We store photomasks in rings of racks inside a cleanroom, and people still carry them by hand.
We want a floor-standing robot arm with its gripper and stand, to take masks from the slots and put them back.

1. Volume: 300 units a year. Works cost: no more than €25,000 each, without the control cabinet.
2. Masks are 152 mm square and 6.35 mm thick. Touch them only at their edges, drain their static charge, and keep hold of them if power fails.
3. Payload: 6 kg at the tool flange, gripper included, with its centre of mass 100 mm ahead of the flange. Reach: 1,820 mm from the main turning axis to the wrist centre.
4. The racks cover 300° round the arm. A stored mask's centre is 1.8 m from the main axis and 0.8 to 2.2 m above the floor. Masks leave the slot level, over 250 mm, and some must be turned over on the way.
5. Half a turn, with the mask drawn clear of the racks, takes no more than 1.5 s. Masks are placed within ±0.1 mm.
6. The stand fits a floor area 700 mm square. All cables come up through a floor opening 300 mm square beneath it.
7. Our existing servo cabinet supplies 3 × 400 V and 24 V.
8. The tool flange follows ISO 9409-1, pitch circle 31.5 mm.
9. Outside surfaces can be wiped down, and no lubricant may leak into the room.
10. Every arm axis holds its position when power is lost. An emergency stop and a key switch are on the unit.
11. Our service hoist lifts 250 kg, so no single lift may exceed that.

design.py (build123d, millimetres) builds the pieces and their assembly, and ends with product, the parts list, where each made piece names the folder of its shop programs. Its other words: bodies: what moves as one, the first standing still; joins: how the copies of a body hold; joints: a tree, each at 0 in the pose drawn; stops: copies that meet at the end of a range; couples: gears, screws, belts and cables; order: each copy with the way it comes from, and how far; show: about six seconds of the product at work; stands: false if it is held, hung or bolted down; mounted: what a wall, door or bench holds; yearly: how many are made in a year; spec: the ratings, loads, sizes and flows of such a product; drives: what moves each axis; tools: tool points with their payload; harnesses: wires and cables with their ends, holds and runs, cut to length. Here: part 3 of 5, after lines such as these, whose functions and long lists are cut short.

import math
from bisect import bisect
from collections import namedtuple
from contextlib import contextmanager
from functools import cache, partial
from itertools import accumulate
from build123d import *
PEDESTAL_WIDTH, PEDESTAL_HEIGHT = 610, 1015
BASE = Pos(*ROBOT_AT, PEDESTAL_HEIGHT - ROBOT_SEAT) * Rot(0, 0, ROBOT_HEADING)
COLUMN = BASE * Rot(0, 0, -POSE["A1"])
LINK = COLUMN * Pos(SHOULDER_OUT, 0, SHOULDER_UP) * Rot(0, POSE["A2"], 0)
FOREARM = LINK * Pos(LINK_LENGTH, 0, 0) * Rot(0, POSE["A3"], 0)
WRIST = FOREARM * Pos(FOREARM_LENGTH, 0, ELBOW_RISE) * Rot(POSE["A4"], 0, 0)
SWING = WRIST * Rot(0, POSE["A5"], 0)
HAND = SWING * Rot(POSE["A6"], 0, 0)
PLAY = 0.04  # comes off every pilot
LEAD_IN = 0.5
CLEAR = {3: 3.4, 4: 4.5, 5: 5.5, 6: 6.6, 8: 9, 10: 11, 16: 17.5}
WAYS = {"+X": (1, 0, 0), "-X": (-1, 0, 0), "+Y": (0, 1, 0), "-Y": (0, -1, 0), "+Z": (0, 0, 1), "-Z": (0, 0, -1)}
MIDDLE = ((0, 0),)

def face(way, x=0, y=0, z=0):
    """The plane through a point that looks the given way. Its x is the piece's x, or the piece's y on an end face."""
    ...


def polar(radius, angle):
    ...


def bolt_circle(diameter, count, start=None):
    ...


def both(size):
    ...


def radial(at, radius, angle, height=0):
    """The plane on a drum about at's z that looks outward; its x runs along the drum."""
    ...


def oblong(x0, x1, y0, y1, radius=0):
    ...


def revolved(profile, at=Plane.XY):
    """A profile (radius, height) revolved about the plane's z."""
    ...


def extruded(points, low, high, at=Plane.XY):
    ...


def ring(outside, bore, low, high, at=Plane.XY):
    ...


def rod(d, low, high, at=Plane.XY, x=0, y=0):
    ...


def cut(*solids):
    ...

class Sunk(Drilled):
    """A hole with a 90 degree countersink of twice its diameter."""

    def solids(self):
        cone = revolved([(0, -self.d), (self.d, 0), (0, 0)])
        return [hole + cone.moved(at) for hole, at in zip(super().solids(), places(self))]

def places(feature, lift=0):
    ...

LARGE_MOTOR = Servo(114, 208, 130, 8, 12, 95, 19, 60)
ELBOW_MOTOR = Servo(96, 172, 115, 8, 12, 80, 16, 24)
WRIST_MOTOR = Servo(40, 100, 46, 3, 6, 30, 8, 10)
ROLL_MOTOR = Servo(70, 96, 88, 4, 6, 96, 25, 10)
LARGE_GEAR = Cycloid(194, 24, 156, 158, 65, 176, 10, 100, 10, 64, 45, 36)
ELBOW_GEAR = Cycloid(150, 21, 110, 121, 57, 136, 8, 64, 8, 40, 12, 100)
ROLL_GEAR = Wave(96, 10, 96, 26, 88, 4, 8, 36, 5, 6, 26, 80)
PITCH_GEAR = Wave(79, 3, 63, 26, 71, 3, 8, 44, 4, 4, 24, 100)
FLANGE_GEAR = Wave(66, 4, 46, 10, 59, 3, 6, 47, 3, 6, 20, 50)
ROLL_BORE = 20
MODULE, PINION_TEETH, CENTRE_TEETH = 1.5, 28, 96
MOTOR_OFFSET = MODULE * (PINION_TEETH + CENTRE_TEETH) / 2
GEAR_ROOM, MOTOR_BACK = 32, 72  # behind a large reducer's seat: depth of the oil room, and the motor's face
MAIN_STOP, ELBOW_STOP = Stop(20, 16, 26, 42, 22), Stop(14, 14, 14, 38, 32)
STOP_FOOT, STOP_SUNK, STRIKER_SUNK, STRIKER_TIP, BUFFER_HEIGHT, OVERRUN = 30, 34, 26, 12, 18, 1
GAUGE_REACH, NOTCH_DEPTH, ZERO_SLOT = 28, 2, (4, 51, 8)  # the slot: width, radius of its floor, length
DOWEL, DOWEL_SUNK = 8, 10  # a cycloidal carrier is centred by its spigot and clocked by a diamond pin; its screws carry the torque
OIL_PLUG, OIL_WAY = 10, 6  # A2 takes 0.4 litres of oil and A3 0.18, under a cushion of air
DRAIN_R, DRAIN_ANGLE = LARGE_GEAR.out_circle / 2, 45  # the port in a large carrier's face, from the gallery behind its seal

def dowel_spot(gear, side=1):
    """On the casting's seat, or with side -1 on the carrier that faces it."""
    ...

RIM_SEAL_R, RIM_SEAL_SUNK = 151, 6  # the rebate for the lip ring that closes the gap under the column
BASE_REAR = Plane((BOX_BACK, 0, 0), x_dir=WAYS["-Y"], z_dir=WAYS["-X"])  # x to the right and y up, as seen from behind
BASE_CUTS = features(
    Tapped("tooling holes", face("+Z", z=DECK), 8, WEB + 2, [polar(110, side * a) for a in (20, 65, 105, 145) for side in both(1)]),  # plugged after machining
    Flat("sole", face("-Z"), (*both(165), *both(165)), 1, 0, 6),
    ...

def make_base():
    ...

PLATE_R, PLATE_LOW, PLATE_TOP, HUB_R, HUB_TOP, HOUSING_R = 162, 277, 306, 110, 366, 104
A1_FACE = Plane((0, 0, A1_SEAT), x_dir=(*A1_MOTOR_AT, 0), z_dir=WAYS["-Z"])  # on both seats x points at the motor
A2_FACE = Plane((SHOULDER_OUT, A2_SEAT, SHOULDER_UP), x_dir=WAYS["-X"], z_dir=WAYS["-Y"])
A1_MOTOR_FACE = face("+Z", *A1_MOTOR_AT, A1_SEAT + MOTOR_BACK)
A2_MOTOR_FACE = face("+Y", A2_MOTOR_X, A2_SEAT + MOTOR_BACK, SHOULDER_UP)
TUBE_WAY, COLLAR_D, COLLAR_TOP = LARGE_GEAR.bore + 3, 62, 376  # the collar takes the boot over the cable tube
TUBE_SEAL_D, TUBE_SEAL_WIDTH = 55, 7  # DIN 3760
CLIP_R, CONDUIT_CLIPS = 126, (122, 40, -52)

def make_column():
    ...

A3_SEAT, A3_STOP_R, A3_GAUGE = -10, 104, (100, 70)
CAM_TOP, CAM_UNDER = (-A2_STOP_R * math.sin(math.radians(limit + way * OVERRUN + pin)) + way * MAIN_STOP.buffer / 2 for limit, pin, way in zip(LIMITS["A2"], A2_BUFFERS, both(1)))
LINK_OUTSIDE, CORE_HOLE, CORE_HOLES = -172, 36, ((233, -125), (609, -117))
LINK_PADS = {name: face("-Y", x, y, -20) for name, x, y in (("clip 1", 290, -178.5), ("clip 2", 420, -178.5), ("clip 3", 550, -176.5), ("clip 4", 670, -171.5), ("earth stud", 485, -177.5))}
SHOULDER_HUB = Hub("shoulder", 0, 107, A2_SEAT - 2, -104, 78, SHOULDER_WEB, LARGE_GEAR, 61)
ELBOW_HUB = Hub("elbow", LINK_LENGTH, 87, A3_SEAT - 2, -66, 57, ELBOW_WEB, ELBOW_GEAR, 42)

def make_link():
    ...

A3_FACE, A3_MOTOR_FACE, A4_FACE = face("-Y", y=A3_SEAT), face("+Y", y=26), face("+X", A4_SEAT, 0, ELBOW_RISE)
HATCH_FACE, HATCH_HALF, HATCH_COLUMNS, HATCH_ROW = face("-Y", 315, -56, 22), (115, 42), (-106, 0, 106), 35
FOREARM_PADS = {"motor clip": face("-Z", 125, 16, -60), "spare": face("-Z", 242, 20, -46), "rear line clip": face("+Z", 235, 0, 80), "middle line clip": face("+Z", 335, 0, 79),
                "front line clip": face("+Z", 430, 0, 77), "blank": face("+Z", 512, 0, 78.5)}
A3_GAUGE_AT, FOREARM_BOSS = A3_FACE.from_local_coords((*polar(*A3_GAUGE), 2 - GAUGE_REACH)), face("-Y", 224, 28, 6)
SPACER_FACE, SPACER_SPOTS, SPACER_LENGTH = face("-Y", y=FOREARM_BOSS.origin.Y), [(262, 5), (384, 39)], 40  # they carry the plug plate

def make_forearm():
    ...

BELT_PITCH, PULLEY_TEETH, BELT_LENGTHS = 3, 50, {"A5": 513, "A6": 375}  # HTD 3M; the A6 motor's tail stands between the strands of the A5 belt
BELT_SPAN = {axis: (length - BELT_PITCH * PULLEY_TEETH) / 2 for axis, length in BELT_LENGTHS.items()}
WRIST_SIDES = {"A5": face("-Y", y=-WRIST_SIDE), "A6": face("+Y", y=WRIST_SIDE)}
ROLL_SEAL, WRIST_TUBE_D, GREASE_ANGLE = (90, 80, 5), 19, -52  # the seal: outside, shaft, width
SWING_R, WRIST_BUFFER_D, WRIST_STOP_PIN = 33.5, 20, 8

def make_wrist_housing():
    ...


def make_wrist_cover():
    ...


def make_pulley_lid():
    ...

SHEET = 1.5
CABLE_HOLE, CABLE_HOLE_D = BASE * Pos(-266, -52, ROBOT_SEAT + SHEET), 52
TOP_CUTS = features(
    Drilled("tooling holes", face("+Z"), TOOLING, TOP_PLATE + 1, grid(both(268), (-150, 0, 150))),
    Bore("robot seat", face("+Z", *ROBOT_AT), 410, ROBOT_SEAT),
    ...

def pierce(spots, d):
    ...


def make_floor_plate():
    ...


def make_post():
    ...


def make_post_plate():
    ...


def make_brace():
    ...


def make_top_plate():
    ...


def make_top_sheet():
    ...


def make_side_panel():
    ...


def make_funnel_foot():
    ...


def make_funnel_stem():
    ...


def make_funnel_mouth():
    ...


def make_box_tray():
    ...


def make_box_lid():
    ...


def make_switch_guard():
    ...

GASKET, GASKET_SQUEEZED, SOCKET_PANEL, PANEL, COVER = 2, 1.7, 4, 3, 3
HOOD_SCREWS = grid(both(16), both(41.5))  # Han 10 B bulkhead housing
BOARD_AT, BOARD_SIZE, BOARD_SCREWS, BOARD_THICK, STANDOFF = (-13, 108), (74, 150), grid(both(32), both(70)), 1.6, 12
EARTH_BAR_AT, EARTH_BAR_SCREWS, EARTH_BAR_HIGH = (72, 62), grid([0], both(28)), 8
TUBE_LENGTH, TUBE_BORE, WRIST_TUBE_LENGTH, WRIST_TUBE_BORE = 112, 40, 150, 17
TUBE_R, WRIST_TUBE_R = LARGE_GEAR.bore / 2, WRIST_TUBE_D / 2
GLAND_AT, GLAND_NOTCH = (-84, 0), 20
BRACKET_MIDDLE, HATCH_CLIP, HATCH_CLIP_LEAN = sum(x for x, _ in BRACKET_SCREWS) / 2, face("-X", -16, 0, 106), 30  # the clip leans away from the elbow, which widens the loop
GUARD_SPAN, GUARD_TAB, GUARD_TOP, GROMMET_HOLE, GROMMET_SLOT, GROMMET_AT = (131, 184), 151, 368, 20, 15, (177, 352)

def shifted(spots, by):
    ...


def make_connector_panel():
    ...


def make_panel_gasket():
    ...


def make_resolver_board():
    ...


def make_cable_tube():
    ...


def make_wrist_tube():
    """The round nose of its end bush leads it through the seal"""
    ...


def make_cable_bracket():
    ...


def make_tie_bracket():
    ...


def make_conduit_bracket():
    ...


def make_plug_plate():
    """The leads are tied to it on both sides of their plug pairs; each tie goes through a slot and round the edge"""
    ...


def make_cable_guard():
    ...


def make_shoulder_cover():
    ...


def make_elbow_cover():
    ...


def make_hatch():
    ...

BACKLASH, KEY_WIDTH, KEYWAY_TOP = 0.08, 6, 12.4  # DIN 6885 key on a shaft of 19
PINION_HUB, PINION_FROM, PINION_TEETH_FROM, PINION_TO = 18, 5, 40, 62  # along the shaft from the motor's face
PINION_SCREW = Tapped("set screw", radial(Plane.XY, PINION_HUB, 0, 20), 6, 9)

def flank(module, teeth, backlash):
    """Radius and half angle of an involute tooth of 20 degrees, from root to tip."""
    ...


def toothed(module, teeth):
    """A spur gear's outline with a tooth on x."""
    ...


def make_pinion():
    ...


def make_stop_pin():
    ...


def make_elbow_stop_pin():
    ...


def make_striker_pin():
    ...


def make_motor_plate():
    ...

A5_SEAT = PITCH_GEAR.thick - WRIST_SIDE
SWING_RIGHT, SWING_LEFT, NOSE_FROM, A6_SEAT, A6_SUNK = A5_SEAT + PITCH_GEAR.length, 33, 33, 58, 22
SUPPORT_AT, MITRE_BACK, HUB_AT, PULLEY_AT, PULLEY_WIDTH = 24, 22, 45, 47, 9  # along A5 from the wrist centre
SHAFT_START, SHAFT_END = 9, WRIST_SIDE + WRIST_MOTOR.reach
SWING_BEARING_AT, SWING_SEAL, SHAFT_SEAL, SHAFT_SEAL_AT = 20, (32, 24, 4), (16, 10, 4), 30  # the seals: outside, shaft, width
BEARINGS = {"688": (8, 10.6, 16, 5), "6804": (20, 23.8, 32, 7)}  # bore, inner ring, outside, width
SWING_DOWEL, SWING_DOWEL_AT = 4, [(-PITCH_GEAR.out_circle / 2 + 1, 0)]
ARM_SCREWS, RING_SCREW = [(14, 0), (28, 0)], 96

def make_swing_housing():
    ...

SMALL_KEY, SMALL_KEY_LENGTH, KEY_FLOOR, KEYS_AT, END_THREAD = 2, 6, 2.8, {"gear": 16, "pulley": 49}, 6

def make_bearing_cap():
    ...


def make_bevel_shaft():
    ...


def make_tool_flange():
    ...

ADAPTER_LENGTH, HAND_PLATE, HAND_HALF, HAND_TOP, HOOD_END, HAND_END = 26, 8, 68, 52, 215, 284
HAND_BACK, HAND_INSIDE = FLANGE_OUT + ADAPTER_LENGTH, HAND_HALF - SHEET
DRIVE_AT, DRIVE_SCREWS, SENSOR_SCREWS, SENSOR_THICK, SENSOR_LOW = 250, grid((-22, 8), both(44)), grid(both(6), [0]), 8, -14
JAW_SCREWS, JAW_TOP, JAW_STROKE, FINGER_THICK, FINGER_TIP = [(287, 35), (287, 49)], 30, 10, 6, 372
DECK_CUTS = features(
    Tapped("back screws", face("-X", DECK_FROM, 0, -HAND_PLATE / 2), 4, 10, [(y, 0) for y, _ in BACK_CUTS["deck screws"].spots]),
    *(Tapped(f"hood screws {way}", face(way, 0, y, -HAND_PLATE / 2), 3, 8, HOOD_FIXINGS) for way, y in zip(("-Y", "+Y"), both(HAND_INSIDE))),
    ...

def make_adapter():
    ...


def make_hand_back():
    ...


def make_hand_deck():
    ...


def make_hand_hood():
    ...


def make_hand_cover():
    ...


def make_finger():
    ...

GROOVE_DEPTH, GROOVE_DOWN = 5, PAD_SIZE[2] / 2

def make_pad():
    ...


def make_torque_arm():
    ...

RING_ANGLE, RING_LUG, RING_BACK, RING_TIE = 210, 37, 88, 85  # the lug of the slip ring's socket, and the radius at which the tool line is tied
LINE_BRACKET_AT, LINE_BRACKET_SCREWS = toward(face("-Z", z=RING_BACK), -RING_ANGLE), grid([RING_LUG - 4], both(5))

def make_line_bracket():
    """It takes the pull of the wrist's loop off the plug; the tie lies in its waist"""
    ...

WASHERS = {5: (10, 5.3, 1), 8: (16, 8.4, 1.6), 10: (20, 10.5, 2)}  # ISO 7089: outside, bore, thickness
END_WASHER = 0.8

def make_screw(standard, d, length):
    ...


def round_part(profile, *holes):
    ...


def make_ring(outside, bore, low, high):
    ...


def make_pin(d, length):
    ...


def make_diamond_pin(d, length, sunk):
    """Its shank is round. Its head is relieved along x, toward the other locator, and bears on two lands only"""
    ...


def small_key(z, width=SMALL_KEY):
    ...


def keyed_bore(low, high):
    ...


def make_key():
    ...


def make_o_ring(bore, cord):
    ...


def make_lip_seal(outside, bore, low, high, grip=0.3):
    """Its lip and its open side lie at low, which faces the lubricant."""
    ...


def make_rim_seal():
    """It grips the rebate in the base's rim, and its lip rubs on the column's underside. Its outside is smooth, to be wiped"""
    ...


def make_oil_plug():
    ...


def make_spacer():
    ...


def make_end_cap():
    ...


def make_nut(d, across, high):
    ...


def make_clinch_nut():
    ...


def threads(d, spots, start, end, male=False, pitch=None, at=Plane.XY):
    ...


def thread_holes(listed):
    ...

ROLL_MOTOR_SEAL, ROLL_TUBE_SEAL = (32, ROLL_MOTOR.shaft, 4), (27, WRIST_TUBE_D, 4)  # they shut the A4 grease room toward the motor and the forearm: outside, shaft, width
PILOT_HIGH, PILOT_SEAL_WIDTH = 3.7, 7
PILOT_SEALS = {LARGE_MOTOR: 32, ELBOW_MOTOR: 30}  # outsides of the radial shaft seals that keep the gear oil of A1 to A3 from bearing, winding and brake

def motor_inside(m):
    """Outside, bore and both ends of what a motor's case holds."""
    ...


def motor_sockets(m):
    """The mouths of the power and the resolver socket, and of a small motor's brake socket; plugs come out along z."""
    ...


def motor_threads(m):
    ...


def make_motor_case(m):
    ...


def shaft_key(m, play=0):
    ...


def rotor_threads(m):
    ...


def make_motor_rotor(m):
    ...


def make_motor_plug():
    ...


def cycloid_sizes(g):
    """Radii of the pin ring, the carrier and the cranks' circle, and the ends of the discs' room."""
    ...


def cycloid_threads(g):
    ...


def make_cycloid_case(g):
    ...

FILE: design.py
def make_cycloid_carrier(g):
    _, r, cranks, low, high = cycloid_sizes(g)
    spigot = (g.spigot - PLAY) / 2
    with BuildPart() as carrier:
        add([rod(2 * r, 0, low), *(rod(round(0.3 * r), low, high, x=x, y=y) for x, y in bolt_circle(2 * cranks, 3))])
        add(revolved([(0, high), (r, high), (r, g.length), (spigot, g.length), (spigot, g.length + 3.5), (spigot - LEAD_IN, g.length + 4), (0, g.length + 4)]))
        if g == LARGE_GEAR:
            add([rod(52, -31, 0), rod(56, -31, -29.2)])  # sleeve on which the centre gear runs
            cut(rod(4, 0, r, radial(Plane.XY, DRAIN_R, DRAIN_ANGLE, g.length - 13)))  # from the gallery between bearing and seal to the drain port
        cut(rod(g.bore + 0.1, -31, g.length + 4 if g == LARGE_GEAR else low), *thread_holes(cycloid_threads(g)))
        cut(*(rod(DOWEL + 0.02, g.length - DOWEL_SUNK - 1, g.length, x=x, y=y) for x, y in dowel_spot(g, -1)))
        cut(*(rod(round(0.28 * r), 0, low, x=x, y=y) for x, y in bolt_circle(2 * cranks, 3, 0)))
    return carrier.part


def make_cycloid_disc(g):
    pins, r, cranks, low, high = cycloid_sizes(g)
    with BuildPart() as disc:
        with BuildSketch():
            Circle(pins - 3)
            pierce(bolt_circle(2 * pins - 2, 29), 7)
            pierce(bolt_circle(2 * cranks, 3), round(0.3 * r) + 4)
            pierce(bolt_circle(2 * cranks, 3, 0), round(0.28 * r) + 6)
            pierce(MIDDLE, g.bore + 4)
        extrude(amount=(high - low) / 2 - 1)
    return disc.part


def make_cycloid_bearing(g):
    pins, r, _, _, high = cycloid_sizes(g)
    return make_ring(2 * pins, 2 * r + PLAY, 0, g.length - 15 - high)


def make_cycloid_seal(g):
    pins, r, *_ = cycloid_sizes(g)
    return make_lip_seal(2 * pins, 2 * r, g.length - 11, g.length - 5, 0.9)


def sun_radius(g):
    return 30 if g == LARGE_GEAR else 8


def make_cycloid_crank(g):
    _, r, cranks, low, high = cycloid_sizes(g)
    pin, planet = round(0.28 * r) / 2, cranks - sun_radius(g) - 0.3
    return round_part([(0, -8), (planet, -8), (planet, -1), (pin, -1), (pin, low), (pin + 3, low), (pin + 3, high), (0, high)])

def make_cycloid_input(g):
    with BuildPart() as gear:
        add(rod(2 * sun_radius(g), -11, -0.2))
        if g == LARGE_GEAR:
            add(Solid.extrude(toothed(MODULE, CENTRE_TEETH), (0, 0, 18)).moved(Pos(0, 0, -29)))
            cut(rod(52 + 2 * PLAY, -29, 0))
        else:
            back = A3_SEAT - A3_MOTOR_FACE.origin.Y
            add([rod(g.bore, -1, 10), rod(30, back + 5, -10.5)])
            cut(rod(ELBOW_MOTOR.shaft + 0.02, back, back + ELBOW_MOTOR.reach), shaft_key(ELBOW_MOTOR, PLAY).moved(Pos(0, 0, back + 1)))
    return gear.part


# ---------------------------------------------------------------- Strain-wave gears
# The case's outside from its rear, then the floor and radius of the cup's room, where the output hub begins, the case's top, and the input shaft's end.
WAVE_INSIDE = {
    ROLL_GEAR: ([(33, 0), (48 - PLAY / 2, 0), (48 - PLAY / 2, 10), (40, 10), (40, 24.5), (39.5, 25.5)], 0, 33, 15, 25.5, None),
    PITCH_GEAR: ([(5.02, 2), (5.02, -3), (39.5, -3), (39.5, 0), (31.5 - PLAY / 2, 0), (31.5 - PLAY / 2, 23), (30.5, 24)], 2, 25, 17, 24, -SHAFT_END - A5_SEAT),
    FLANGE_GEAR: ([(5.02, -16), (5.02, -21), (22.5, -21), (23 - PLAY / 2, -20.5), (23 - PLAY / 2, 0), (32.5, 0), (32.5, 4)], -16, 16, -4, 4, SHAFT_START - A6_SEAT)}


def wave_threads(g, part):
    if part == "output":
        return threads(g.out_screw, bolt_circle(g.out_circle, g.out_count, 0 if g == ROLL_GEAR else None), g.length, g.length - 2 * g.out_screw + 0.5)
    return threads(3, MIDDLE, WAVE_INSIDE[g][-1], WAVE_INSIDE[g][-1] + END_THREAD) if g == PITCH_GEAR else []


def wave_bearing(g):
    _, _, r, hub, top, _ = WAVE_INSIDE[g]
    return 2 * r + 8, 2 * r - 0.4, hub + 1, top - 1.5


def make_wave_case(g):
    outside, floor, r, _, top, _ = WAVE_INSIDE[g]
    race, _, low, high = wave_bearing(g)
    spots = bolt_circle(g.circle, g.count)
    holes = Sunk("screws", face("-Z", z=-g.thick), CLEAR[g.screw], g.thick, spots).solids() if g == PITCH_GEAR else [rod(CLEAR[g.screw], 0, g.thick, x=x, y=y) for x, y in spots]
    return round_part([*outside, (r, top), *[(r, floor)] * (g != ROLL_GEAR)], rod(race, low, high), *holes)


def make_wave_output(g):
    """The flexspline's cup with the output hub."""
    _, floor, r, hub, top, _ = WAVE_INSIDE[g]
    bore, spigot, r = (ROLL_BORE + 0.5) / 2 * (g == ROLL_GEAR), (g.spigot - PLAY) / 2, r - 0.23
    disc = [(r, top + 0.3), (26.3, top + 0.3), (26.3, g.length)] if g == FLANGE_GEAR else [(r, g.length)]
    tip = g.length + (2.5 if g == PITCH_GEAR else 3)
    dowels = [rod(SWING_DOWEL + 0.02, g.length - 6, g.length, x=x, y=y) for x, y in SWING_DOWEL_AT if g == PITCH_GEAR]
    return round_part([(r - 0.8, floor + 0.5), (r, floor + 0.5), *disc, (spigot, g.length), (spigot, tip - 0.3), (spigot - 0.3, tip), (bore, tip), (bore, hub), (r - 0.8, hub)],
                      *thread_holes(wave_threads(g, "output")), *dowels)


def make_wave_generator(g):
    _, floor, r, hub, _, end = WAVE_INSIDE[g]
    with BuildPart() as generator:
        add(rod(2 * r - 2.2, floor + 0.3, min(hub - 0.3, floor + 9)))
        if g == ROLL_GEAR:
            add(rod(34, floor + 1, hub - 0.3))
            cut(rod(ROLL_BORE + 1, 0, hub), rod(ROLL_MOTOR.shaft + 0.02, 0, 10), shaft_key(ROLL_MOTOR._replace(reach=10.5), PLAY), rod(ROLL_TUBE_SEAL[0], hub - 0.3 - ROLL_TUBE_SEAL[2], hub))
        elif g == PITCH_GEAR:
            add([rod(7.98, end, 0), rod(10, -HUB_AT - A5_SEAT, floor + 1), small_key(-KEYS_AT["pulley"] - A5_SEAT)])
            cut(*thread_holes(wave_threads(g, "input")))
        else:
            add([rod(7.98, end, floor), rod(10, MITRE_BACK - A6_SEAT, floor + 1), small_key(KEYS_AT["gear"] - A6_SEAT)])
    return generator.part


# ---------------------------------------------------------------- Belt and bevel stages
PULLEY_R = PULLEY_TEETH * BELT_PITCH / (2 * math.pi) - 0.38
MITRE_TEETH = 20
PULLEY_FLOOR, MITRE_SCREW = SHAFT_END - PULLEY_AT + 0.3, face("+Y", 0, 8, MITRE_BACK - 5)  # a screw in the shaft's end draws each pulley onto its shoulder


def make_pulley():
    with BuildPart() as pulley:
        with BuildSketch(Plane.XY.offset(1)):
            Circle(PULLEY_R)
            pierce(bolt_circle(2 * PULLEY_R - 0.6, PULLEY_TEETH, 0), 1.9)
        extrude(amount=PULLEY_WIDTH - 2)
        add([rod(2 * PULLEY_R + 4, 0, 1), rod(2 * PULLEY_R + 4, PULLEY_WIDTH - 1, PULLEY_WIDTH), rod(14, -0.5, 0), rod(10.5, HUB_AT - PULLEY_AT, 0)])
        cut(*keyed_bore(HUB_AT - PULLEY_AT, PULLEY_WIDTH), rod(38, PULLEY_FLOOR, PULLEY_WIDTH))
    return pulley.part


def make_belt(axis):  # drawn without its teeth
    with BuildPart() as belt:
        with BuildSketch():
            SlotCenterToCenter(BELT_SPAN[axis], 2 * PULLEY_R + 2.4)
            SlotCenterToCenter(BELT_SPAN[axis], 2 * PULLEY_R, mode=Mode.SUBTRACT)
        extrude(amount=3, both=True)
    return belt.part


def make_mitre_gear():
    """Module 1, with the apex of its cones at the origin."""
    pitch, slant = MITRE_TEETH / 2, math.sqrt(0.5)
    side = [(r * math.cos(math.radians(a)) - pitch / slant, r * math.sin(math.radians(a))) for r, a in flank(1, MITRE_TEETH / slant, BACKLASH)]
    side[0] = (side[0][0] - 0.3, side[0][1])
    heel = [Vector(pitch + up * slant, across, pitch - up * slant) for up, across in side + [(up, -across) for up, across in side[::-1]]]
    tooth = Solid.make_loft([Wire.make_polygon([p * share for p in heel]) for share in (1, 0.72)], ruled=True)
    with BuildPart() as gear:
        add(revolved([(4, 7.6), (6.35, 7.6), (9.25, 11.1), (8, 12.4), (8, MITRE_BACK), (4, MITRE_BACK)]))
        with PolarLocations(0, MITRE_TEETH):
            add(tooth)
        cut(rod(3, -5, 1, MITRE_SCREW), *keyed_bore(7, MITRE_BACK))
    return gear.part


# ---------------------------------------------------------------- Electrical and small bought parts
CLIP_FOOT, CLIP_WALL, CONDUIT_D, LOOP_D, LINE_D, GLAND_BORE, CONTACT_DEPTH = 4, 2, 27, 14, 11, 10.5, 36
BOOT_NECK, BOOT_BORE = Plane((-8, 7, COLLAR_TOP + 5), x_dir=(0.65, 0, 0.45), z_dir=(-0.45, 0.6, 0.65)), 14.5


def clip_eye(d):
    """Where a clip's eye lies from its screw; the eye runs along y."""
    return Pos(d / 2 + 8, 0, d / 2 + CLIP_WALL + (5 if d == CONDUIT_D else 2.5))


def make_clip(d):
    eye = Plane.XZ.shift_origin(clip_eye(d).position)
    with BuildPart() as clip:
        add([rod(13, 0, CLIP_FOOT), rod(d + 2 * CLIP_WALL, -6, 6, eye), extruded([(4.5, 2.6), (d / 2 + 8, 2.6), (d / 2 + 8, d / 2), (6.5, d / 2 + 3), (5, CLIP_FOOT)], -4, 4, Plane.XZ)])
        cut(rod(CLEAR[5], 0, CLIP_FOOT), rod(d, -7, 7, eye))
    return clip.part


def make_edge_bush():
    r = CABLE_HOLE_D / 2
    return round_part([(r - 2, -28), (r - 0.5, -28), (r + 0.3, -25), (r + 0.3, -SHEET - 1), (r, -SHEET), (r, 0), (r + 2, 0), (r + 2, 1.5), (r - 2, 1.5, 1.2)])


def make_gauge():
    """A spring holds its feeler back; the probe that is screwed on pushes it into the notch and reads its travel."""
    return round_part([(0, -GAUGE_REACH), (2, 2.5 - GAUGE_REACH), (2, -12), (5, -12), (5, 0), (8, 0), (8, 6, 1), (3, 6), (3, 2), (0, 2)])


def make_tube_bush():
    r = WRIST_TUBE_BORE / 2
    return round_part([(r - 1.2, -6), (r - 0.2, -6), (r + 0.02, -5), (r + 0.02, 0), (WRIST_TUBE_R, 0), (WRIST_TUBE_R, 2.5), (r - 1.2, 2.5, 2)])


def make_earth_bar():
    with BuildPart() as bar:
        add(extruded(oblong(*both(5), *both(33), 1), 0, EARTH_BAR_HIGH))
        cut(*(rod(CLEAR[4], 0, EARTH_BAR_HIGH, x=x, y=y) for x, y in EARTH_BAR_SCREWS))
    return bar.part


def make_blanking_plug(d, head):
    return round_part([(d / 2 - 1.5, -7), (d / 2 - 0.4, -7), (d / 2 + 0.2, -5), (d / 2 + 0.2, 0), (head / 2, 0), (head / 2, 1), (head / 2 - 3, 2), (0, 2), (0, 0), (d / 2 - 1.5, 0)])


def make_grommet():
    """Its throat grips the tool line behind the guard, and its mouth opens on a radius of 35, over which the line is drawn as A1 turns."""
    r, bore = GROMMET_HOLE / 2, LOOP_D / 2
    flare = lambda a, wall=0: (bore + 35 - polar(35 - wall, a)[0], polar(35 - wall, a)[1] - 6)
    with BuildPart() as grommet:
        with BuildSketch(Plane.XZ):
            with BuildLine():
                ThreePointArc(flare(45), flare(20), flare(0))
                Polyline(flare(0), (bore, -10), (r, -10), (r + 2, -2), (r + 2, -0.5), (r, -0.5), (r, SHEET), (r + 2, SHEET), flare(26, 2))
                ThreePointArc(flare(26, 2), flare(35, 2), flare(45, 2))
                Line(flare(45, 2), flare(45))
            make_face()
        revolve(axis=Axis.Z)
    return grommet.part


def make_tube_boot():
    """It shuts the column's bore over the cable tube, and turns with the column and with the bundle that it grips"""
    r, low = TUBE_WAY / 2, COLLAR_TOP - 6
    cone = lambda big, small: Solid.make_loft([Wire.make_circle(big, Plane.XY.offset(low)), Wire.make_circle(small, BOOT_NECK.offset(-2))], ruled=True) + rod(2 * small, -2, 2, BOOT_NECK)
    with BuildPart() as boot:
        add([ring(TUBE_WAY + 0.4, TUBE_WAY - 5, low, COLLAR_TOP), cone(r - 1, BOOT_BORE / 2 + 2)])
        cut(cone(r - 4, BOOT_BORE / 2))
    return boot.part


def make_gland():
    """It slides into the hatch's notch, which its tongue fills"""
    r, edge = GLAND_NOTCH / 2 + 0.1, -HATCH_HALF[0] - GLAND_AT[0]
    with BuildPart() as gland:
        add(revolved([(0, -6), (13, -6), (13, -COVER), (r - 1, -COVER), (r - 1, 0), (12.5, 0), (12.5, 16, 3), (0, 16)]))
        for half, low, high in ((r, -COVER, 0), (r + 4, 0, 2)):
            add(extruded([(edge, -half), (half, -half, half - 0.1), (half, half, half - 0.1), (edge, half)], low, high))
        cut(rod(GLAND_BORE, -6, 16))
    return gland.part


def make_capped_socket():
    return round_part([(0, -11), (10, -11), (10, 0), (14.5, 0), (14.5, 3), (12.5, 3), (12.5, 15, 2), (4, 15), (3, 18), (0, 18)])


def make_data_socket():
    return round_part([(0, -11), (10, -11), (10, 0), (14.5, 0), (14.5, 3), (11.5, 3), (11.5, 12), (0, 12)])


DATA_PLUG_EXIT, HOOD_EXIT = face("-Y", 0, -30, 32), face("-Y", 0, -54, 54)


def make_data_plug():
    with BuildPart() as plug:
        add(revolved([(11.5, 3), (14, 3), (14, 20), (12, 22), (12, 44, 9), (0, 44), (0, 13), (11.5, 13)]))
        add(revolved([(0, -30), (10.5, -30), (10.5, -4), (7, 0), (0, 0)], DATA_PLUG_EXIT))
    return plug.part


def make_hood_socket():
    with BuildPart() as housing:
        add([extruded(oblong(*both(21.5), *both(46.5), 4), 0, 4), extruded(oblong(*both(21), *both(36), 5), 4, 20), extruded(oblong(*both(17), *both(29), 3), -14, 0)])
        cut(*(rod(CLEAR[4], 0, 4, x=x, y=y) for x, y in HOOD_SCREWS))
    return housing.part


def make_hood():
    with BuildPart() as hood:
        add(extruded(oblong(*both(22.5), *both(36.5), 6), 20, 70))
        fillet(hood.edges().group_by(Axis.Z)[-1], 5)
        add(revolved([(0, -18), (14, -18), (14, -12), (12, -11), (12, -3), (9, 0), (0, 0)], HOOD_EXIT))
        add([extruded(oblong(*both(26), 21, 31, 3), x - 2, x + 2, face("+X")) for x in both(24)])  # locking lever
    return hood.part


def make_earth_plate():
    with BuildPart() as plate:
        add(extruded(oblong(*both(11), *both(10), 2), 0, 2))
        cut(rod(8.4, 0, 2))
    return plate.part


def make_stop_button():
    return round_part([(0, -14), (11, -14), (11, 0), (15, 0), (15, 13), (12, 13), (12, 17), (20, 17), (20, 26, 3), (12, 30), (0, 31)])


def make_key_switch():
    with BuildPart() as switch:
        add(revolved([(0, -14), (11, -14), (11, 0), (15, 0), (15, 8), (11, 10), (11, 16), (0, 16)]))
        add(extruded(oblong(*both(9), 15, 30, 4), -1.2, 1.2, Plane.XZ))
    return switch.part


def make_contact_block():
    with BuildPart() as block:
        add(extruded(oblong(*both(20), *both(15), 3), -CONTACT_DEPTH, 0))
        cut(rod(22, -14, 0))
    return block.part


RING_EXIT, RING_LEAD = radial(Plane.XY, RING_LUG, RING_ANGLE, RING_BACK + 6), face("+Z", 0, 26, HAND_BACK - 0.5)
RING_THREADS = threads(3, MIDDLE, 0, -6, at=face("+Y", 0, SWING_R, RING_SCREW)) + threads(3, LINE_BRACKET_SCREWS, 0, -6, at=LINE_BRACKET_AT)
RING_SET_SCREW = face("-Y", 0, -26, 84.4)


def make_slip_ring_stator():
    with BuildPart() as stator:
        add([rod(62, RING_BACK, 103), extruded(oblong(*both(6), 0, SWING_R), 89, 102), extruded(oblong(0, RING_LUG, *both(9), 2), -13, 0, LINE_BRACKET_AT)])
        cut(rod(48.1, RING_BACK, 103), *thread_holes(RING_THREADS))
    return stator.part


def make_slip_ring_rotor():
    return round_part([(20, 81), (26, 81), (26, 87.8), (24, 87.8), (24, 103.2), (29, 103.2), (29, HAND_BACK - 0.5), (20, HAND_BACK - 0.5)], rod(3, -7, 1, RING_SET_SCREW))


DRIVE_THREADS = threads(4, shifted(DRIVE_SCREWS, (DRIVE_AT, 0)), 0, 10)
JAW_PINION, JAW_PINION_R, JAW_RATIO = face("+X", 266, 0, 18), 5, 50  # the motor's 0.03 Nm make 300 N at the racks, of which friction leaves 200
JAW_THREADS = {side: threads(4, [(x, side * y) for x, y in JAW_SCREWS], JAW_TOP, JAW_TOP - 8) for side in both(1)}


def make_gripper_drive():
    with BuildPart() as drive:
        add(extruded(oblong(DRIVE_AT - 30, DRIVE_AT + 30, *both(56), 3), 0, 40))
        cut(extruded(oblong(266, 276.2, *both(54.5)), 5.9, 30.1), *(extruded(oblong(270, 281, y - 17, y + 17), 11.9, 24.1) for y in both(37)))
        cut(rod(20, -40, -10, JAW_PINION), rod(6 + PLAY, -10, 0, JAW_PINION), *thread_holes(DRIVE_THREADS))
    return drive.part


def make_gripper_rotor():
    """The motor's rotor, with the sun wheel of the planetary gear on its shaft"""
    return round_part([(0, -39.8), (9.5, -39.8), (9.5, -22), (2, -22), (2, -15), (0, -15)])


def make_gripper_pinion():
    """The planetary gear's carrier, with the pinion between the racks; planets and teeth are left out"""
    return round_part([(0, -14.8), (2.2, -14.8), (2.2, -21.5), (9.5, -21.5), (9.5, -10.2), (3, -10.2), (3, 0.2), (JAW_PINION_R, 0.2), (JAW_PINION_R, 10), (0, 10)])


def make_gripper_jaw(side):
    """A jaw with its guide block, and its rack above or below the other's."""
    span = lambda a, b: sorted((side * a, side * b))
    with BuildPart() as jaw:
        add([extruded(oblong(280.1, 293, *span(30, 54)), 6, JAW_TOP), extruded(oblong(275, 281, *span(30, 54)), 12, 24), extruded(oblong(266.1, 276.1, *span(30, 54)), 6, JAW_TOP)])
        add(extruded(oblong(266.1, 276.1, *span(-8, 31)), *sorted((18 + 5.2 * side, 18 + 12 * side))))
        cut(*thread_holes(JAW_THREADS[side]))
    return jaw.part


def make_sensor():
    """It stands on the deck's front edge between the jaws; its lens looks at the mask's rear edge, level with the pads' grooves."""
    lens = JAW_TOP - GROOVE_DOWN + HAND_PLATE / 2
    with BuildPart() as sensor:
        add([extruded(oblong(*both(11), SENSOR_LOW, lens + 6, 2), 0, SENSOR_THICK), rod(7, 0, SENSOR_THICK + 1, y=lens)])
        cut(*(rod(3.2, 0, SENSOR_THICK, x=x, y=y) for x, y in SENSOR_SCREWS))
    return sensor.part


# ---------------------------------------------------------------- List of pieces
IRON, CAST_ALUMINIUM, ALUMINIUM, SHEET_ALUMINIUM = "ductile iron", "aluminium A356", "aluminium 6061-T6", "aluminium 5052-H32"  # the iron is GJS-500-7; the foundry treats A356 to T6 before it is machined
STEEL, SHAFT_STEEL, PIN_STEEL, STAINLESS, ACETAL, RUBBER = "mild steel S235", "steel C45", "alloy steel 42CrMo4", "stainless steel 304", "acetal (POM)", "rubber NBR"
WHITE, BLACK, BLACK_PLASTIC, BRIGHT = "#f1efe8 paint", "black paint", "black plastic", "stainless steel"
PIECES, MAKERS = {}, {}


def made(name, maker, material, finish):
    PIECES[name], MAKERS[name] = {"folder": name.lower().replace(" ", "_"), "material": material, "finish": finish}, maker


def bought(name, maker, sold_as, finish=None, material=None, grams=None, **more):
    words = {"bought": sold_as, "finish": finish, "material": material, "grams": grams, **more}
    PIECES[name], MAKERS[name] = {key: value for key, value in words.items() if value}, maker
    return name


made("Base", make_base, IRON, BLACK)
made("Column", make_column, IRON, WHITE)
made("Link", make_link, CAST_ALUMINIUM, WHITE)
made("Forearm", make_forearm, CAST_ALUMINIUM, WHITE)
made("Wrist housing", make_wrist_housing, CAST_ALUMINIUM, WHITE)
made("Wrist cover", make_wrist_cover, CAST_ALUMINIUM, WHITE)
made("Pulley lid", make_pulley_lid, SHEET_ALUMINIUM, WHITE)
made("Swing housing", make_swing_housing, ALUMINIUM, WHITE)
made("Bearing cap", make_bearing_cap, SHAFT_STEEL, "blackened steel")
made("Bevel shaft", make_bevel_shaft, SHAFT_STEEL, "steel")
made("Tool flange", make_tool_flange, STAINLESS, BRIGHT)
made("Stop pin", make_stop_pin, PIN_STEEL, "blackened steel")
made("Elbow stop pin", make_elbow_stop_pin, PIN_STEEL, "blackened steel")
made("Striker pin", make_striker_pin, PIN_STEEL, "blackened steel")
made("Motor plate", make_motor_plate, ALUMINIUM, "aluminium")
made("Cable tube", make_cable_tube, STAINLESS, BRIGHT)
made("Wrist tube", make_wrist_tube, STAINLESS, BRIGHT)
made("Cable bracket", make_cable_bracket, STAINLESS, BRIGHT)
made("Tie bracket", make_tie_bracket, STAINLESS, BRIGHT)
made("Conduit bracket", make_conduit_bracket, STAINLESS, BRIGHT)
made("Plug plate", make_plug_plate, STAINLESS, BRIGHT)
made("Line bracket", make_line_bracket, STAINLESS, BRIGHT)
made("Cable guard", make_cable_guard, STEEL, BLACK)
made("Connector panel", make_connector_panel, STEEL, BLACK)
made("Panel gasket", make_panel_gasket, RUBBER, "black rubber")
made("Resolver board", make_resolver_board, "FR4", "green plastic")
made("Shoulder cover", make_shoulder_cover, SHEET_ALUMINIUM, WHITE)
made("Elbow cover", make_elbow_cover, SHEET_ALUMINIUM, WHITE)
made("Hatch", make_hatch, SHEET_ALUMINIUM, WHITE)
made("Adapter", make_adapter, ALUMINIUM, "aluminium")
made("Hand back", make_hand_back, ALUMINIUM, "aluminium")
made("Hand deck", make_hand_deck, ALUMINIUM, "aluminium")
made("Hand hood", make_hand_hood, STAINLESS, BRIGHT)
made("Hand cover", make_hand_cover, STAINLESS, BRIGHT)
made("Finger", make_finger, STAINLESS, BRIGHT)
made("Pad", make_pad, ACETAL, BLACK_PLASTIC)
made("Torque arm", make_torque_arm, STAINLESS, BRIGHT)
made("Floor plate", make_floor_plate, STEEL, "light grey paint")
made("Post", make_post, STEEL, "light grey paint")
made("Post plate", make_post_plate, STEEL, "light grey paint")
made("Brace", make_brace, STEEL, "light grey paint")
made("Top plate", make_top_plate, STEEL, "light grey paint")
made("Top sheet", make_top_sheet, STAINLESS, BRIGHT)
made("Side panel", make_side_panel, STAINLESS, BRIGHT)
made("Funnel foot", make_funnel_foot, STAINLESS, BRIGHT)
made("Funnel stem", make_funnel_stem, STAINLESS, BRIGHT)
made("Funnel mouth", make_funnel_mouth, STAINLESS, BRIGHT)
made("Box tray", make_box_tray, STAINLESS, BRIGHT)
made("Box lid", make_box_lid, STAINLESS, BRIGHT)
made("Switch guard", make_switch_guard, STAINLESS, BRIGHT)

MOTORS = {LARGE_MOTOR: ("Main motor", "AC servo motor 400 V 2 kW, 6.5 Nm at 5 A, wound for a top speed of 4600 rpm, with 24 V brake, resolver and shaft seal", 8500),
          ELBOW_MOTOR: ("Elbow motor", "AC servo motor 400 V 1 kW, 3.2 Nm at 2.5 A, wound for a top speed of 4600 rpm, with 24 V brake, resolver and shaft seal", 5500),
          ROLL_MOTOR: ("Roll motor", "hollow-shaft AC servo motor 400 V 300 W, 0.64 Nm, with 24 V brake, resolver, shaft seal and plugged leads", 1600),
          WRIST_MOTOR: ("Wrist motor", "AC servo motor 400 V 150 W, 0.32 Nm, with 24 V brake, resolver and short keyed shaft", 620)}
MOTOR_SHARES = {"front bearing": ("steel", 0.01), "stator": ("copper", 0.26), "brake": ("blackened steel", 0.15), "rear bearing": ("steel", 0.01), "resolver": ("copper", 0.02)}
for m, (name, sold_as, grams) in MOTORS.items():
    bought(f"{name} case", partial(make_motor_case, m), sold_as, BLACK, "aluminium", round(0.37 * grams), threads=motor_threads(m))
    bought(f"{name} rotor", partial(make_motor_rotor, m), sold_as, "steel", "steel", round(0.18 * grams), threads=rotor_threads(m))
    for part, (finish, share) in MOTOR_SHARES.items():
        bought(f"{name} {part}", partial(make_ring, *motor_inside(m)[part]), sold_as, finish, "steel", round(share * grams))
    if m in PILOT_SEALS:
        bought(f"{name} seal", partial(make_lip_seal, PILOT_SEALS[m], m.shaft, -PILOT_HIGH, PILOT_SEAL_WIDTH - PILOT_HIGH), sold_as, "brown rubber", "rubber FKM", 5)

CYCLOIDS = {LARGE_GEAR: ("Main reducer", "hollow cycloidal reducer 36:1, 700 Nm, with centre gear, main bearings and drain port", 11000), ELBOW_GEAR: ("Elbow reducer", "cycloidal reducer 100:1, 300 Nm, with main bearings", 5500)}
for g, (name, sold_as, grams) in CYCLOIDS.items():
    bought(f"{name} case", partial(make_cycloid_case, g), sold_as, "blackened steel", "steel", round(0.31 * grams))
    bought(f"{name} carrier", partial(make_cycloid_carrier, g), sold_as, "steel", "steel", round(0.285 * grams), threads=cycloid_threads(g))
    bought(f"{name} input gear", partial(make_cycloid_input, g), sold_as, "steel", "steel")
    bought(f"{name} disc", partial(make_cycloid_disc, g), sold_as, "steel", "steel", round(0.09 * grams))
    bought(f"{name} crank", partial(make_cycloid_crank, g), sold_as, "steel", "steel", round(0.015 * grams))
    bought(f"{name} bearing", partial(make_cycloid_bearing, g), sold_as, "steel", "steel", round(0.035 * grams))
    bought(f"{name} seal", partial(make_cycloid_seal, g), sold_as, "brown rubber", "rubber FKM", round(0.005 * grams))

WAVES = {ROLL_GEAR: ("Roll gear", "hollow strain wave reducer size 25, 80:1, with a seal for the tube and a crossed-roller bearing on a circle of 70, 187 Nm tilting and twice that in a stop", 1200),
         PITCH_GEAR: ("Pitch gear", "sealed strain wave reducer size 17, 100:1, with crossed-roller bearing", 650),
         FLANGE_GEAR: ("Flange gear", "sealed strain wave reducer size 14, 50:1, with crossed-roller bearing", 400)}
for g, (name, sold_as, grams) in WAVES.items():
    bought(f"{name} circular spline", partial(make_wave_case, g), sold_as, "steel", "steel", round(0.45 * grams))
    bought(f"{name} flexspline", partial(make_wave_output, g), sold_as, "steel", "steel", round(0.25 * grams), threads=wave_threads(g, "output"))
    bought(f"{name} wave generator", partial(make_wave_generator, g), sold_as, "blackened steel", "steel", threads=wave_threads(g, "input"))
    bought(f"{name} bearing", partial(make_ring, *wave_bearing(g)), sold_as, "steel", "steel")
for name, (outside, shaft, width), sold_as in (("Roll motor seal", ROLL_MOTOR_SEAL, MOTORS[ROLL_MOTOR][1]), ("Roll gear seal", ROLL_TUBE_SEAL, WAVES[ROLL_GEAR][1]),
                                               ("Swing seal", SWING_SEAL, None), ("Shaft seal", SHAFT_SEAL, None)):
    bought(name, partial(make_lip_seal, outside, shaft, 0, width), sold_as or f"radial shaft seal {shaft}x{outside}x{width} FKM", "brown rubber", "rubber FKM", 2)

for size, (bore, inner, outside, width) in BEARINGS.items():
    bought(f"Bearing {size} inner", partial(make_ring, inner, bore, 0, width), f"ball bearing {size}-2RS, clearance C3", "steel", "steel")
    bought(f"Bearing {size} outer", partial(make_ring, outside, inner + 0.1, 0, width), f"ball bearing {size}-2RS, clearance C3", "steel", "steel")
for axis, length in BELT_LENGTHS.items():
    bought(f"{axis} belt", partial(make_belt, axis), f"toothed belt HTD {length}-3M-6", "black rubber", "rubber CR", length // 60)
bought("Pinion", make_pinion, f"case-hardened spur gear with ground teeth, ISO 1328 grade 5, module {MODULE}, {PINION_TEETH} teeth, bore 19 with keyway", "steel", "hardened steel",
       threads=threads(PINION_SCREW.d, MIDDLE, 0, KEYWAY_TOP - PINION_HUB, at=PINION_SCREW.at))
bought("Pulley", make_pulley, f"toothed pulley HTD {PULLEY_TEETH}-3M, bore 8 with keyway", "aluminium", "aluminium")
bought("Key", make_key, f"parallel key DIN 6885 A {SMALL_KEY}x{SMALL_KEY}x{SMALL_KEY_LENGTH}", "steel", "steel")
bought("Shim", partial(make_ring, 10.4, 8.1, MITRE_BACK, SUPPORT_AT), "shim ring 8x10, 2 thick in steps of 0.05, chosen to set the mitre gears' mesh", "steel", "steel")
bought("End washer", partial(make_ring, 9, 3.2, 0, END_WASHER), "large washer ISO 7093 M3", "zinc steel", "steel")
bought("Mitre gear", make_mitre_gear, f"hardened and ground mitre gear, module 1, {MITRE_TEETH} teeth, bore 8 with keyway", "steel", "steel", 20, threads=threads(3, MIDDLE, 0, -4, at=MITRE_SCREW))
bought("Tube seal", partial(make_lip_seal, TUBE_SEAL_D, LARGE_GEAR.bore, -TUBE_SEAL_WIDTH, 0), "radial shaft seal DIN 3760 45x55x7 FKM", "brown rubber", "rubber FKM", 12)
bought("Rim seal", make_rim_seal, f"rubber lip ring for a seat of {2 * RIM_SEAL_R}, joined from extruded profile with a smooth outside", "black rubber", RUBBER)
bought("End cap", make_end_cap, f"rubber-clad end cap {LARGE_GEAR.bore}x7", "black rubber", RUBBER, 14)
bought("Roll seal", partial(make_lip_seal, *ROLL_SEAL[:2], -ROLL_SEAL[2], 0), "radial shaft seal {1}x{0}x{2} FKM".format(*ROLL_SEAL), "brown rubber", "rubber FKM", 8)
for name, bore, outside, long in (("Buffer", MAIN_STOP.tip, MAIN_STOP.buffer, BUFFER_HEIGHT), ("Arm buffer", ELBOW_STOP.tip, ELBOW_STOP.buffer, BUFFER_HEIGHT), ("Wrist buffer", WRIST_STOP_PIN, WRIST_BUFFER_D, 24)):
    bought(name, partial(make_ring, outside, bore - 0.4, 0, long), f"buffer sleeve {bore}x{outside}x{long}, 95 Shore A", "black rubber", "polyurethane rubber")
for d, (outside, bore, thick) in WASHERS.items():
    bought(f"Washer M{d}", partial(make_ring, outside, bore, 0, thick), f"ISO7089 M{d}")
bought("Zeroing gauge", make_gauge, "zeroing gauge cartridge M10", "zinc steel", "steel", 15, threads=threads(10, MIDDLE, 0, -12, True))
bought("Oil plug", make_oil_plug, "hexagon screw plug M10 with collar and sealing ring", "zinc steel", "steel", threads=threads(OIL_PLUG, MIDDLE, 0, -8, True))
bought("Spacer", make_spacer, f"hexagon spacer M5x{SPACER_LENGTH}, male and female", "zinc steel", "steel", threads=threads(5, MIDDLE, 0, -8, True) + threads(5, MIDDLE, SPACER_LENGTH, SPACER_LENGTH - 12))
bought("Core plug", partial(make_blanking_plug, CORE_HOLE, CORE_HOLE + 7), "push-in blanking plug 36", "dark grey plastic", "TPE", 4)
bought("Fork plug", partial(make_blanking_plug, 44, 48), "push-in blanking plug 44", "white plastic", "TPE", 5)
CLIPS = {"Conduit clip": CONDUIT_D, "Line clip": LINE_D, "Cable clip": 7, "Lead clip": 5, "Loop clip": LOOP_D, "Wrist clip": 8}
for name, d in CLIPS.items():
    bought(name, partial(make_clip, d), f"screw-on cable clip {d} with hinged bow", BLACK_PLASTIC if d == CONDUIT_D else "white plastic", "PA6")
bought("Cable bush", partial(make_ring, WRIST_TUBE_BORE + 0.4, 8.5, 0, 10), f"slit cable bush {WRIST_TUBE_BORE}x8.5", "black rubber", "rubber EPDM", 2)
bought("Tube bush", make_tube_bush, f"tube end bush {WRIST_TUBE_BORE} with rounded mouth", "white plastic", "PA6")

M20, M22 = threads(20, MIDDLE, 0, -10, True, 1.5), threads(22, MIDDLE, 0, -14, True, 1)
bought("Tube boot", make_tube_boot, f"slit grommet {TUBE_WAY} with slanting neck {BOOT_BORE}", "black rubber", "rubber EPDM")
bought("Grommet", make_grommet, f"slit grommet {LOOP_D}x{GROMMET_HOLE} with trumpet mouth", "black rubber", "rubber EPDM")
bought("Edge bush", make_edge_bush, f"push-in grommet {CABLE_HOLE_D}x28", "black rubber", "rubber EPDM")
bought("Cable gland", make_gland, f"slit slide-in cable gland {GLAND_BORE}, for a notch of {GLAND_NOTCH}", "black rubber", "rubber EPDM", 12)
bought("Lock nut", partial(make_nut, 20, 24, 4), "lock nut M20x1.5", "nickel", "brass", 6, threads=threads(20, MIDDLE, 4, 0, False, 1.5))
bought("Capped socket", make_capped_socket, "empty M23 panel shell with sealing cap, where no external axis is ordered", "nickel", "brass", 60, threads=M20)
bought("Service socket", make_capped_socket, "M23 panel socket with sealing cap, for the zeroing probe", BLACK_PLASTIC, "PA6", 25, threads=M20)
bought("Data socket", make_data_socket, "M23 panel socket, 8 poles", "nickel", "brass", 50, threads=M20 + threads(23, MIDDLE, 3, 12, True, 1))

bought("Data plug", make_data_plug, "M23 angled plug with coupling nut, 8 poles", "nickel", "brass", 130, threads=threads(23, MIDDLE, 3, 13, False, 1))
CONNECTOR_SET = "modular heavy-duty connector set 10 B with hood and lever: frame with leading earth contact, module of 20 poles 16 A 500 V, module of 12 poles 10 A 250 V"
bought("Motor socket", make_hood_socket, CONNECTOR_SET, "aluminium", "aluminium", 140)
bought("Motor hood", make_hood, CONNECTOR_SET, "aluminium", "aluminium", 260)
bought("Motor plug", make_motor_plug, "M17 cable plug with screen contact, 9 poles, 630 V with the power insert", "nickel", "brass", 45, threads=threads(17, MIDDLE, 0, 8, False, 1))
bought("Earth plate", make_earth_plate, "earth clamping plate M8", "zinc steel", "steel", 6)
bought("Earth bar", make_earth_bar, "earth bar with 9 spring terminals to 4 mm2", "brass", "brass", 30)
bought("Earth stud", partial(make_screw, "ISO4762", 5, 8), "ISO4762 M5x8", "zinc steel")
bought("Hand earth stud", partial(make_screw, "ISO4762", 5, 6), "ISO4762 M5x6", "zinc steel")
bought("Clinch nut", make_clinch_nut, "CLINCH M5", BRIGHT, "hardened stainless steel")  # the kind made for stainless sheet
bought("Standoff", partial(make_ring, 4.2, 3, 0, STANDOFF), f"STANDOFF M3x{STANDOFF}")
SWITCH_UNITS = {"Emergency stop": "emergency stop switch 22 mm, two opening contacts, 24 V 4 A", "Key switch": "key switch 22 mm, two contacts, 24 V 4 A"}
bought("Emergency stop", make_stop_button, SWITCH_UNITS["Emergency stop"], "red plastic", "PA6", 35, threads=M22)
bought("Key switch", make_key_switch, SWITCH_UNITS["Key switch"], "chrome", "zinc", 60, threads=M22)
for name, sold_as in SWITCH_UNITS.items():
    bought(f"{name} contacts", make_contact_block, sold_as, "dark grey plastic", "PA6", 30, threads=threads(22, MIDDLE, 0, -14, False, 1))
SLIP_RING, GRIPPER = "through-bore slip ring 40, 8 ways, 24 V 2 A", "servo actuator with motor 0.03 Nm, gear 50:1, brake, twin rack and earthed jaws, 24 V 0.6 A, 200 N"
bought("Slip ring stator", make_slip_ring_stator, SLIP_RING, BLACK_PLASTIC, "aluminium", 50, threads=RING_THREADS)
bought("Slip ring rotor", make_slip_ring_rotor, SLIP_RING, "aluminium", "aluminium", 50, threads=threads(3, MIDDLE, 0, -6, at=RING_SET_SCREW))
bought("Gripper drive", make_gripper_drive, GRIPPER, "aluminium", "aluminium", 560, threads=DRIVE_THREADS)
bought("Gripper rotor", make_gripper_rotor, GRIPPER, "steel", "steel", 40)
bought("Gripper pinion", make_gripper_pinion, GRIPPER, "steel", "steel", 30)
bought("Left jaw", partial(make_gripper_jaw, 1), GRIPPER, "blackened steel", "steel", 90, threads=JAW_THREADS[1])
bought("Right jaw", partial(make_gripper_jaw, -1), GRIPPER, "blackened steel", "steel", 90, threads=JAW_THREADS[-1])
bought("Mask sensor", make_sensor, "convergent reflex light sensor for glass, 2 to 20 mm, 24 V 30 mA, PNP", BLACK_PLASTIC, "ABS", 10)


# ---------------------------------------------------------------- Places and order of assembly
# Cap screws are of class 10.9, drawn to 36 kN (M10), 22 kN (M8) and 8 kN (M5): 165 MPa at most under a washer on A356-T6.
# All screws in the arm are set with thread locker, oil plugs with thread sealant, and covers with flange sealant.
PLACES, BODIES, JOINS, ORDER = {}, {"stand": []}, [], []
BENCH = [ORDER]
FLIP = Rot(180, 0, 0)
SCREW_NAMES = {"ISO4762": "Cap screw", "ISO7380": "Button screw", "ISO10642": "Countersunk screw", "ISO4026": "Set screw"}


def point(at, x=0, y=0, z=0):
    return [round(v, 3) for v in (at * Pos(x, y, z)).position]


def heading(at, way="+Z", length=1):
    return [round(length * v, 6) for v in (at * Pos(WAYS.get(way, way))).position - at.position]


def copy(name, body, at):
    PLACES.setdefault(name, []).append(at)
    BODIES.setdefault(body, []).append(f"{name}-{len(PLACES[name])}")
    return BODIES[body][-1]


def step(names, at, *moves):
    """Puts copies in; the moves, each a way in the frame at and a length, lead from their place outward."""
    (way, travel), *more = moves
    BENCH[-1].append({"put": names, **({"path": [heading(at, *move) for move in moves]} if more else {"from": heading(at, way), "travel": travel})})


def put(name, body, at, way="+Z", travel=60, **joins):
    placed = copy(name, body, at)
    step([placed], at, (way, travel))
    JOINS.extend([placed, other, kind] for kind, others in joins.items() for other in ([others] if isinstance(others, str) else others))
    return placed


@contextmanager
def group(name, at, *moves):
    """What is put inside is built aside, and then goes in as one."""
    BENCH.append([])
    yield
    steps = BENCH.pop()
    BENCH[-1].append({"group": name, "steps": steps})
    step(["@" + name], at, *moves)


def over(at, spots=MIDDLE, z=0):
    return [at * Pos(x, y, z) for x, y in spots]


def under(at, spots=MIDDLE, z=0):
    return [place * FLIP for place in over(at, spots, z)]


def into(frame, feature, lift=0):
    return [frame * at for at in places(feature, lift)]


def screws(d, length, body, where, standard="ISO4762", beside=None, travel=0):
    """beside: the frame of what overhangs them, from under which they come sideways."""
    name = bought(f"{SCREW_NAMES[standard]} M{d}x{length}", partial(make_screw, standard, d, length), f"{standard} M{d}x{length}", BRIGHT if standard == "ISO7380" else None)
    if not beside:
        return step([copy(name, body, at) for at in where], where[0], ("+Z", travel or length + 2))
    for at in where:
        x, y, _ = (beside.inverse() * at).position
        step([copy(name, body, at)], beside, ("+Z", length + 10), (tuple(Vector(x, y).normalized()), 2 * length))


def pin(d, length, body, at, host):
    return put(bought(f"Pin {d}x{length}", partial(make_pin, d, length), f"ISO2338 {d}x{length}"), body, at, travel=length, press=host)


def diamond_pin(d, length, sunk, body, seat, spot, host):
    """It is pressed in with its lands across the line to the seat's middle."""
    name = bought(f"Diamond pin {d}x{length}", partial(make_diamond_pin, d, length, sunk), f"diamond locating pin {d}x{length}, hardened and ground, shank p6, head f6", "steel", "hardened steel")
    put(name, body, seat * Pos(*spot, -sunk) * Rot(0, 0, math.degrees(math.atan2(spot[1], spot[0]))), travel=length, press=host)


def dowel(body, frame, hole, host):
    diamond_pin(DOWEL, 2 * DOWEL_SUNK, DOWEL_SUNK, body, frame * hole.at.location, *hole.spots, host)


def stop_pins(body, frame, holes, host, stop=MAIN_STOP):
    name, buffer = ("Stop pin", "Buffer") if stop == MAIN_STOP else ("Elbow stop pin", "Arm buffer")
    for at in into(frame, holes):
        placed = put(name, body, at * Pos(0, 0, -STOP_SUNK), travel=80, glue=host)
        put(buffer, body, at * Pos(0, 0, stop.free), travel=25, press=placed)


def o_ring(bore, cord, body, at):
    name = bought(f"O ring {bore:.0f}", partial(make_o_ring, bore, cord), f"ORING {bore:g}x{cord:g}", material="rubber FKM")
    BENCH[-1].append({"put": [copy(name, body, at)], "in_place": "opened"})  # stretched over the pilot into its groove


def bearing(size, inner, outer, at, way, shaft=None, housing=None):
    """shaft, housing: the copy that holds that ring, and the join."""
    rings = [copy(f"Bearing {size} inner", inner, at), copy(f"Bearing {size} outer", outer, at)]
    step(rings, at, (way, 30))
    JOINS.extend([race, *seat] for race, seat in zip(rings, (shaft, housing)) if seat)


def seated(seat, sockets):
    """A motor's frame on its seat, with its sockets toward the given way."""
    return Plane(seat.origin, x_dir=Vector(WAYS[sockets]).cross(-seat.z_dir), z_dir=-seat.z_dir).location


def motor(m, body, axis, at, rotor_at=None, way="-Z"):
    name = MOTORS[m][0]
    seal = [copy(f"{name} seal", body, at * FLIP)] if m != WRIST_MOTOR else []  # lip toward the lubricant
    step([copy(f"{name} rotor", f"{axis} rotor", rotor_at or at), *(copy(f"{name} {part}", body, at) for part in ("case", *MOTOR_SHARES)), *seal], at, (way, m.length + 40))


def outer_motor(m, body, axis, at, rotor_at=None):
    with group(f"{axis} motor", at, ("-Z", m.reach + 70)):
        motor(m, body, axis, at, rotor_at)
        o_ring(m.pilot - 2.5, 1.5, body, at * Pos(0, 0, 2))
        if m == LARGE_MOTOR:
            put("Pinion", f"{axis} rotor", rotor_at)
            screws(6, 6, f"{axis} rotor", into(rotor_at, PINION_SCREW), "ISO4026")
    screws(m.screw, 25, body, under(at, bolt_circle(m.circle, 4), -m.flange))
    for socket in motor_sockets(m):
        step([copy("Motor plug", body, at * socket.location)], at, ("+Z", 10), ("+Y", 24))


def cycloid(g, housing, output, input_body, at, carrier_at):
    name, (_, _, cranks, low, high) = CYCLOIDS[g][0], cycloid_sizes(g)
    parts = [("case", housing, [at]), ("seal", housing, [at]), ("bearing", housing, [at * Pos(0, 0, low - 1) * FLIP, at * Pos(0, 0, high)]), ("carrier", output, [carrier_at]), ("input gear", input_body, [at]),
             ("disc", output, [carrier_at * Pos(0, 0, z + 0.5) for z in (low, (low + high) / 2)]), ("crank", output, over(carrier_at, bolt_circle(2 * cranks, 3, 0)))]
    with group(f"{input_body[:2]} reducer", at, ("+Z", 110)):
        step([copy(f"{name} {part}", body, place) for part, body, where in parts for place in where], at, ("+Z", 10))
        o_ring(g.pilot - 3, 2, housing, at * Pos(0, 0, -2.4))
    screws(g.screw, 40, housing, over(at, bolt_circle(g.circle, 8), g.thick))


def wave(g, housing, output, input_body, at, output_at, *moves):
    parts = (("circular spline", housing, at), ("bearing", housing, at), ("flexspline", output, output_at), ("wave generator", input_body, at))
    if g == ROLL_GEAR:  # its wave generator is set on the motor's shaft with sealant
        parts += (("seal", input_body, at * Pos(0, 0, WAVE_INSIDE[g][3] - 0.3) * FLIP),)
    step([copy(f"{WAVES[g][0]} {part}", body, place) for part, body, place in parts], at, *moves)


def pulley(body, at):
    put("Pulley", body, at, travel=20)
    put("End washer", body, at * Pos(0, 0, PULLEY_FLOOR), travel=10)
    screws(3, 6, body, over(at, z=PULLEY_FLOOR + END_WASHER), "ISO7380")


def mitre_gear(body, at):
    put("Mitre gear", body, at, "-Z", 20)
    screws(3, 4, body, [at * MITRE_SCREW.location], "ISO4026")


def clip(name, body, at, travel=20):
    put(name, body, at, travel=travel)
    screws(5, 12, body, over(at, z=CLIP_FOOT), "ISO7380", travel=travel)


def through_panel(name, body, at, thick):
    put(name, body, at)
    put("Lock nut", body, at * Pos(0, 0, -thick) * FLIP, travel=15)


A1_GEAR, A2_GEAR, A3_GEAR = COLUMN * A1_FACE.location, COLUMN * A2_FACE.location, FOREARM * A3_FACE.location
A4_GEAR, A5_GEAR, A6_GEAR = FOREARM * A4_FACE.offset(ROLL_MOTOR.flange).location, WRIST * face("+Y", y=A5_SEAT).location, SWING * face("+X", A6_SEAT).location
AT_PINION = Pos(MOTOR_OFFSET, 0, -MOTOR_BACK) * Rot(0, 0, 180 / PINION_TEETH)
MOTOR_AT = {"A1": COLUMN * seated(A1_MOTOR_FACE, "+Y"), "A2": COLUMN * seated(A2_MOTOR_FACE, "-X"), "A3": FOREARM * seated(A3_MOTOR_FACE, "-Z"), "A4": A4_GEAR,
            **{axis: WRIST * Pos(-BELT_SPAN[axis], 0) * seated(-side, "-X") for axis, side in WRIST_SIDES.items()}}
CAP_AT, SHAFT_AT = WRIST * face("+Y").location, SWING * face("+Y").location * Rot(0, 0, 180 / MITRE_TEETH)
PANEL_AT = BASE * BASE_REAR.offset(GASKET_SQUEEZED).location
PANEL_FRONT, HATCH_AT, TOOL_AT = PANEL_AT * Pos(0, 0, SOCKET_PANEL), FOREARM * HATCH_FACE.location, HAND * face("+X").location
CONDUIT_CLIPS_AT = [COLUMN * Rot(0, 0, a) * Pos(CLIP_R, 0, PLATE_TOP - 1) for a in CONDUIT_CLIPS]
MOTOR_CLIP_AT, *LINE_CLIPS_AT = [FOREARM * pad.location * Rot(0, 0, -90) for name, pad in FOREARM_PADS.items() if "clip" in name]
HUB_COVERS_AT = {hub: LINK * face("-Y", hub.x, LINK_OUTSIDE).location for hub in (SHOULDER_HUB, ELBOW_HUB)}
CONDUIT_BRACKET_AT = HATCH_AT * Pos(BRACKET_MIDDLE, HATCH_ROW, COVER) * Rot(0, 0, 90)
HATCH_CLIP_AT = CONDUIT_BRACKET_AT * HATCH_CLIP.location * Rot(0, 0, 180 - HATCH_CLIP_LEAN)
LINK_CLIPS_AT, WRIST_CLIP_AT = [LINK * pad.location * Rot(0, 0, 90) for name, pad in LINK_PADS.items() if "clip" in name], FOREARM * FOREARM_BOSS.location * Rot(0, 0, 90)
RING_AT, HAND_STUD = SWING * face("+X").location, HAND * DECK_CUTS["earth stud"].at.location
GROMMET = COLUMN * radial(Plane.XY, PLATE_R, *GROMMET_AT).location
EARTH_STUD, LOOP_CLIP_AT = BASE * BASE_CUTS["earth stud"].at.location, Pos(0, 0, PEDESTAL_HEIGHT) * TOP_CUTS["clip screw"].at.location * Rot(0, 0, -40)
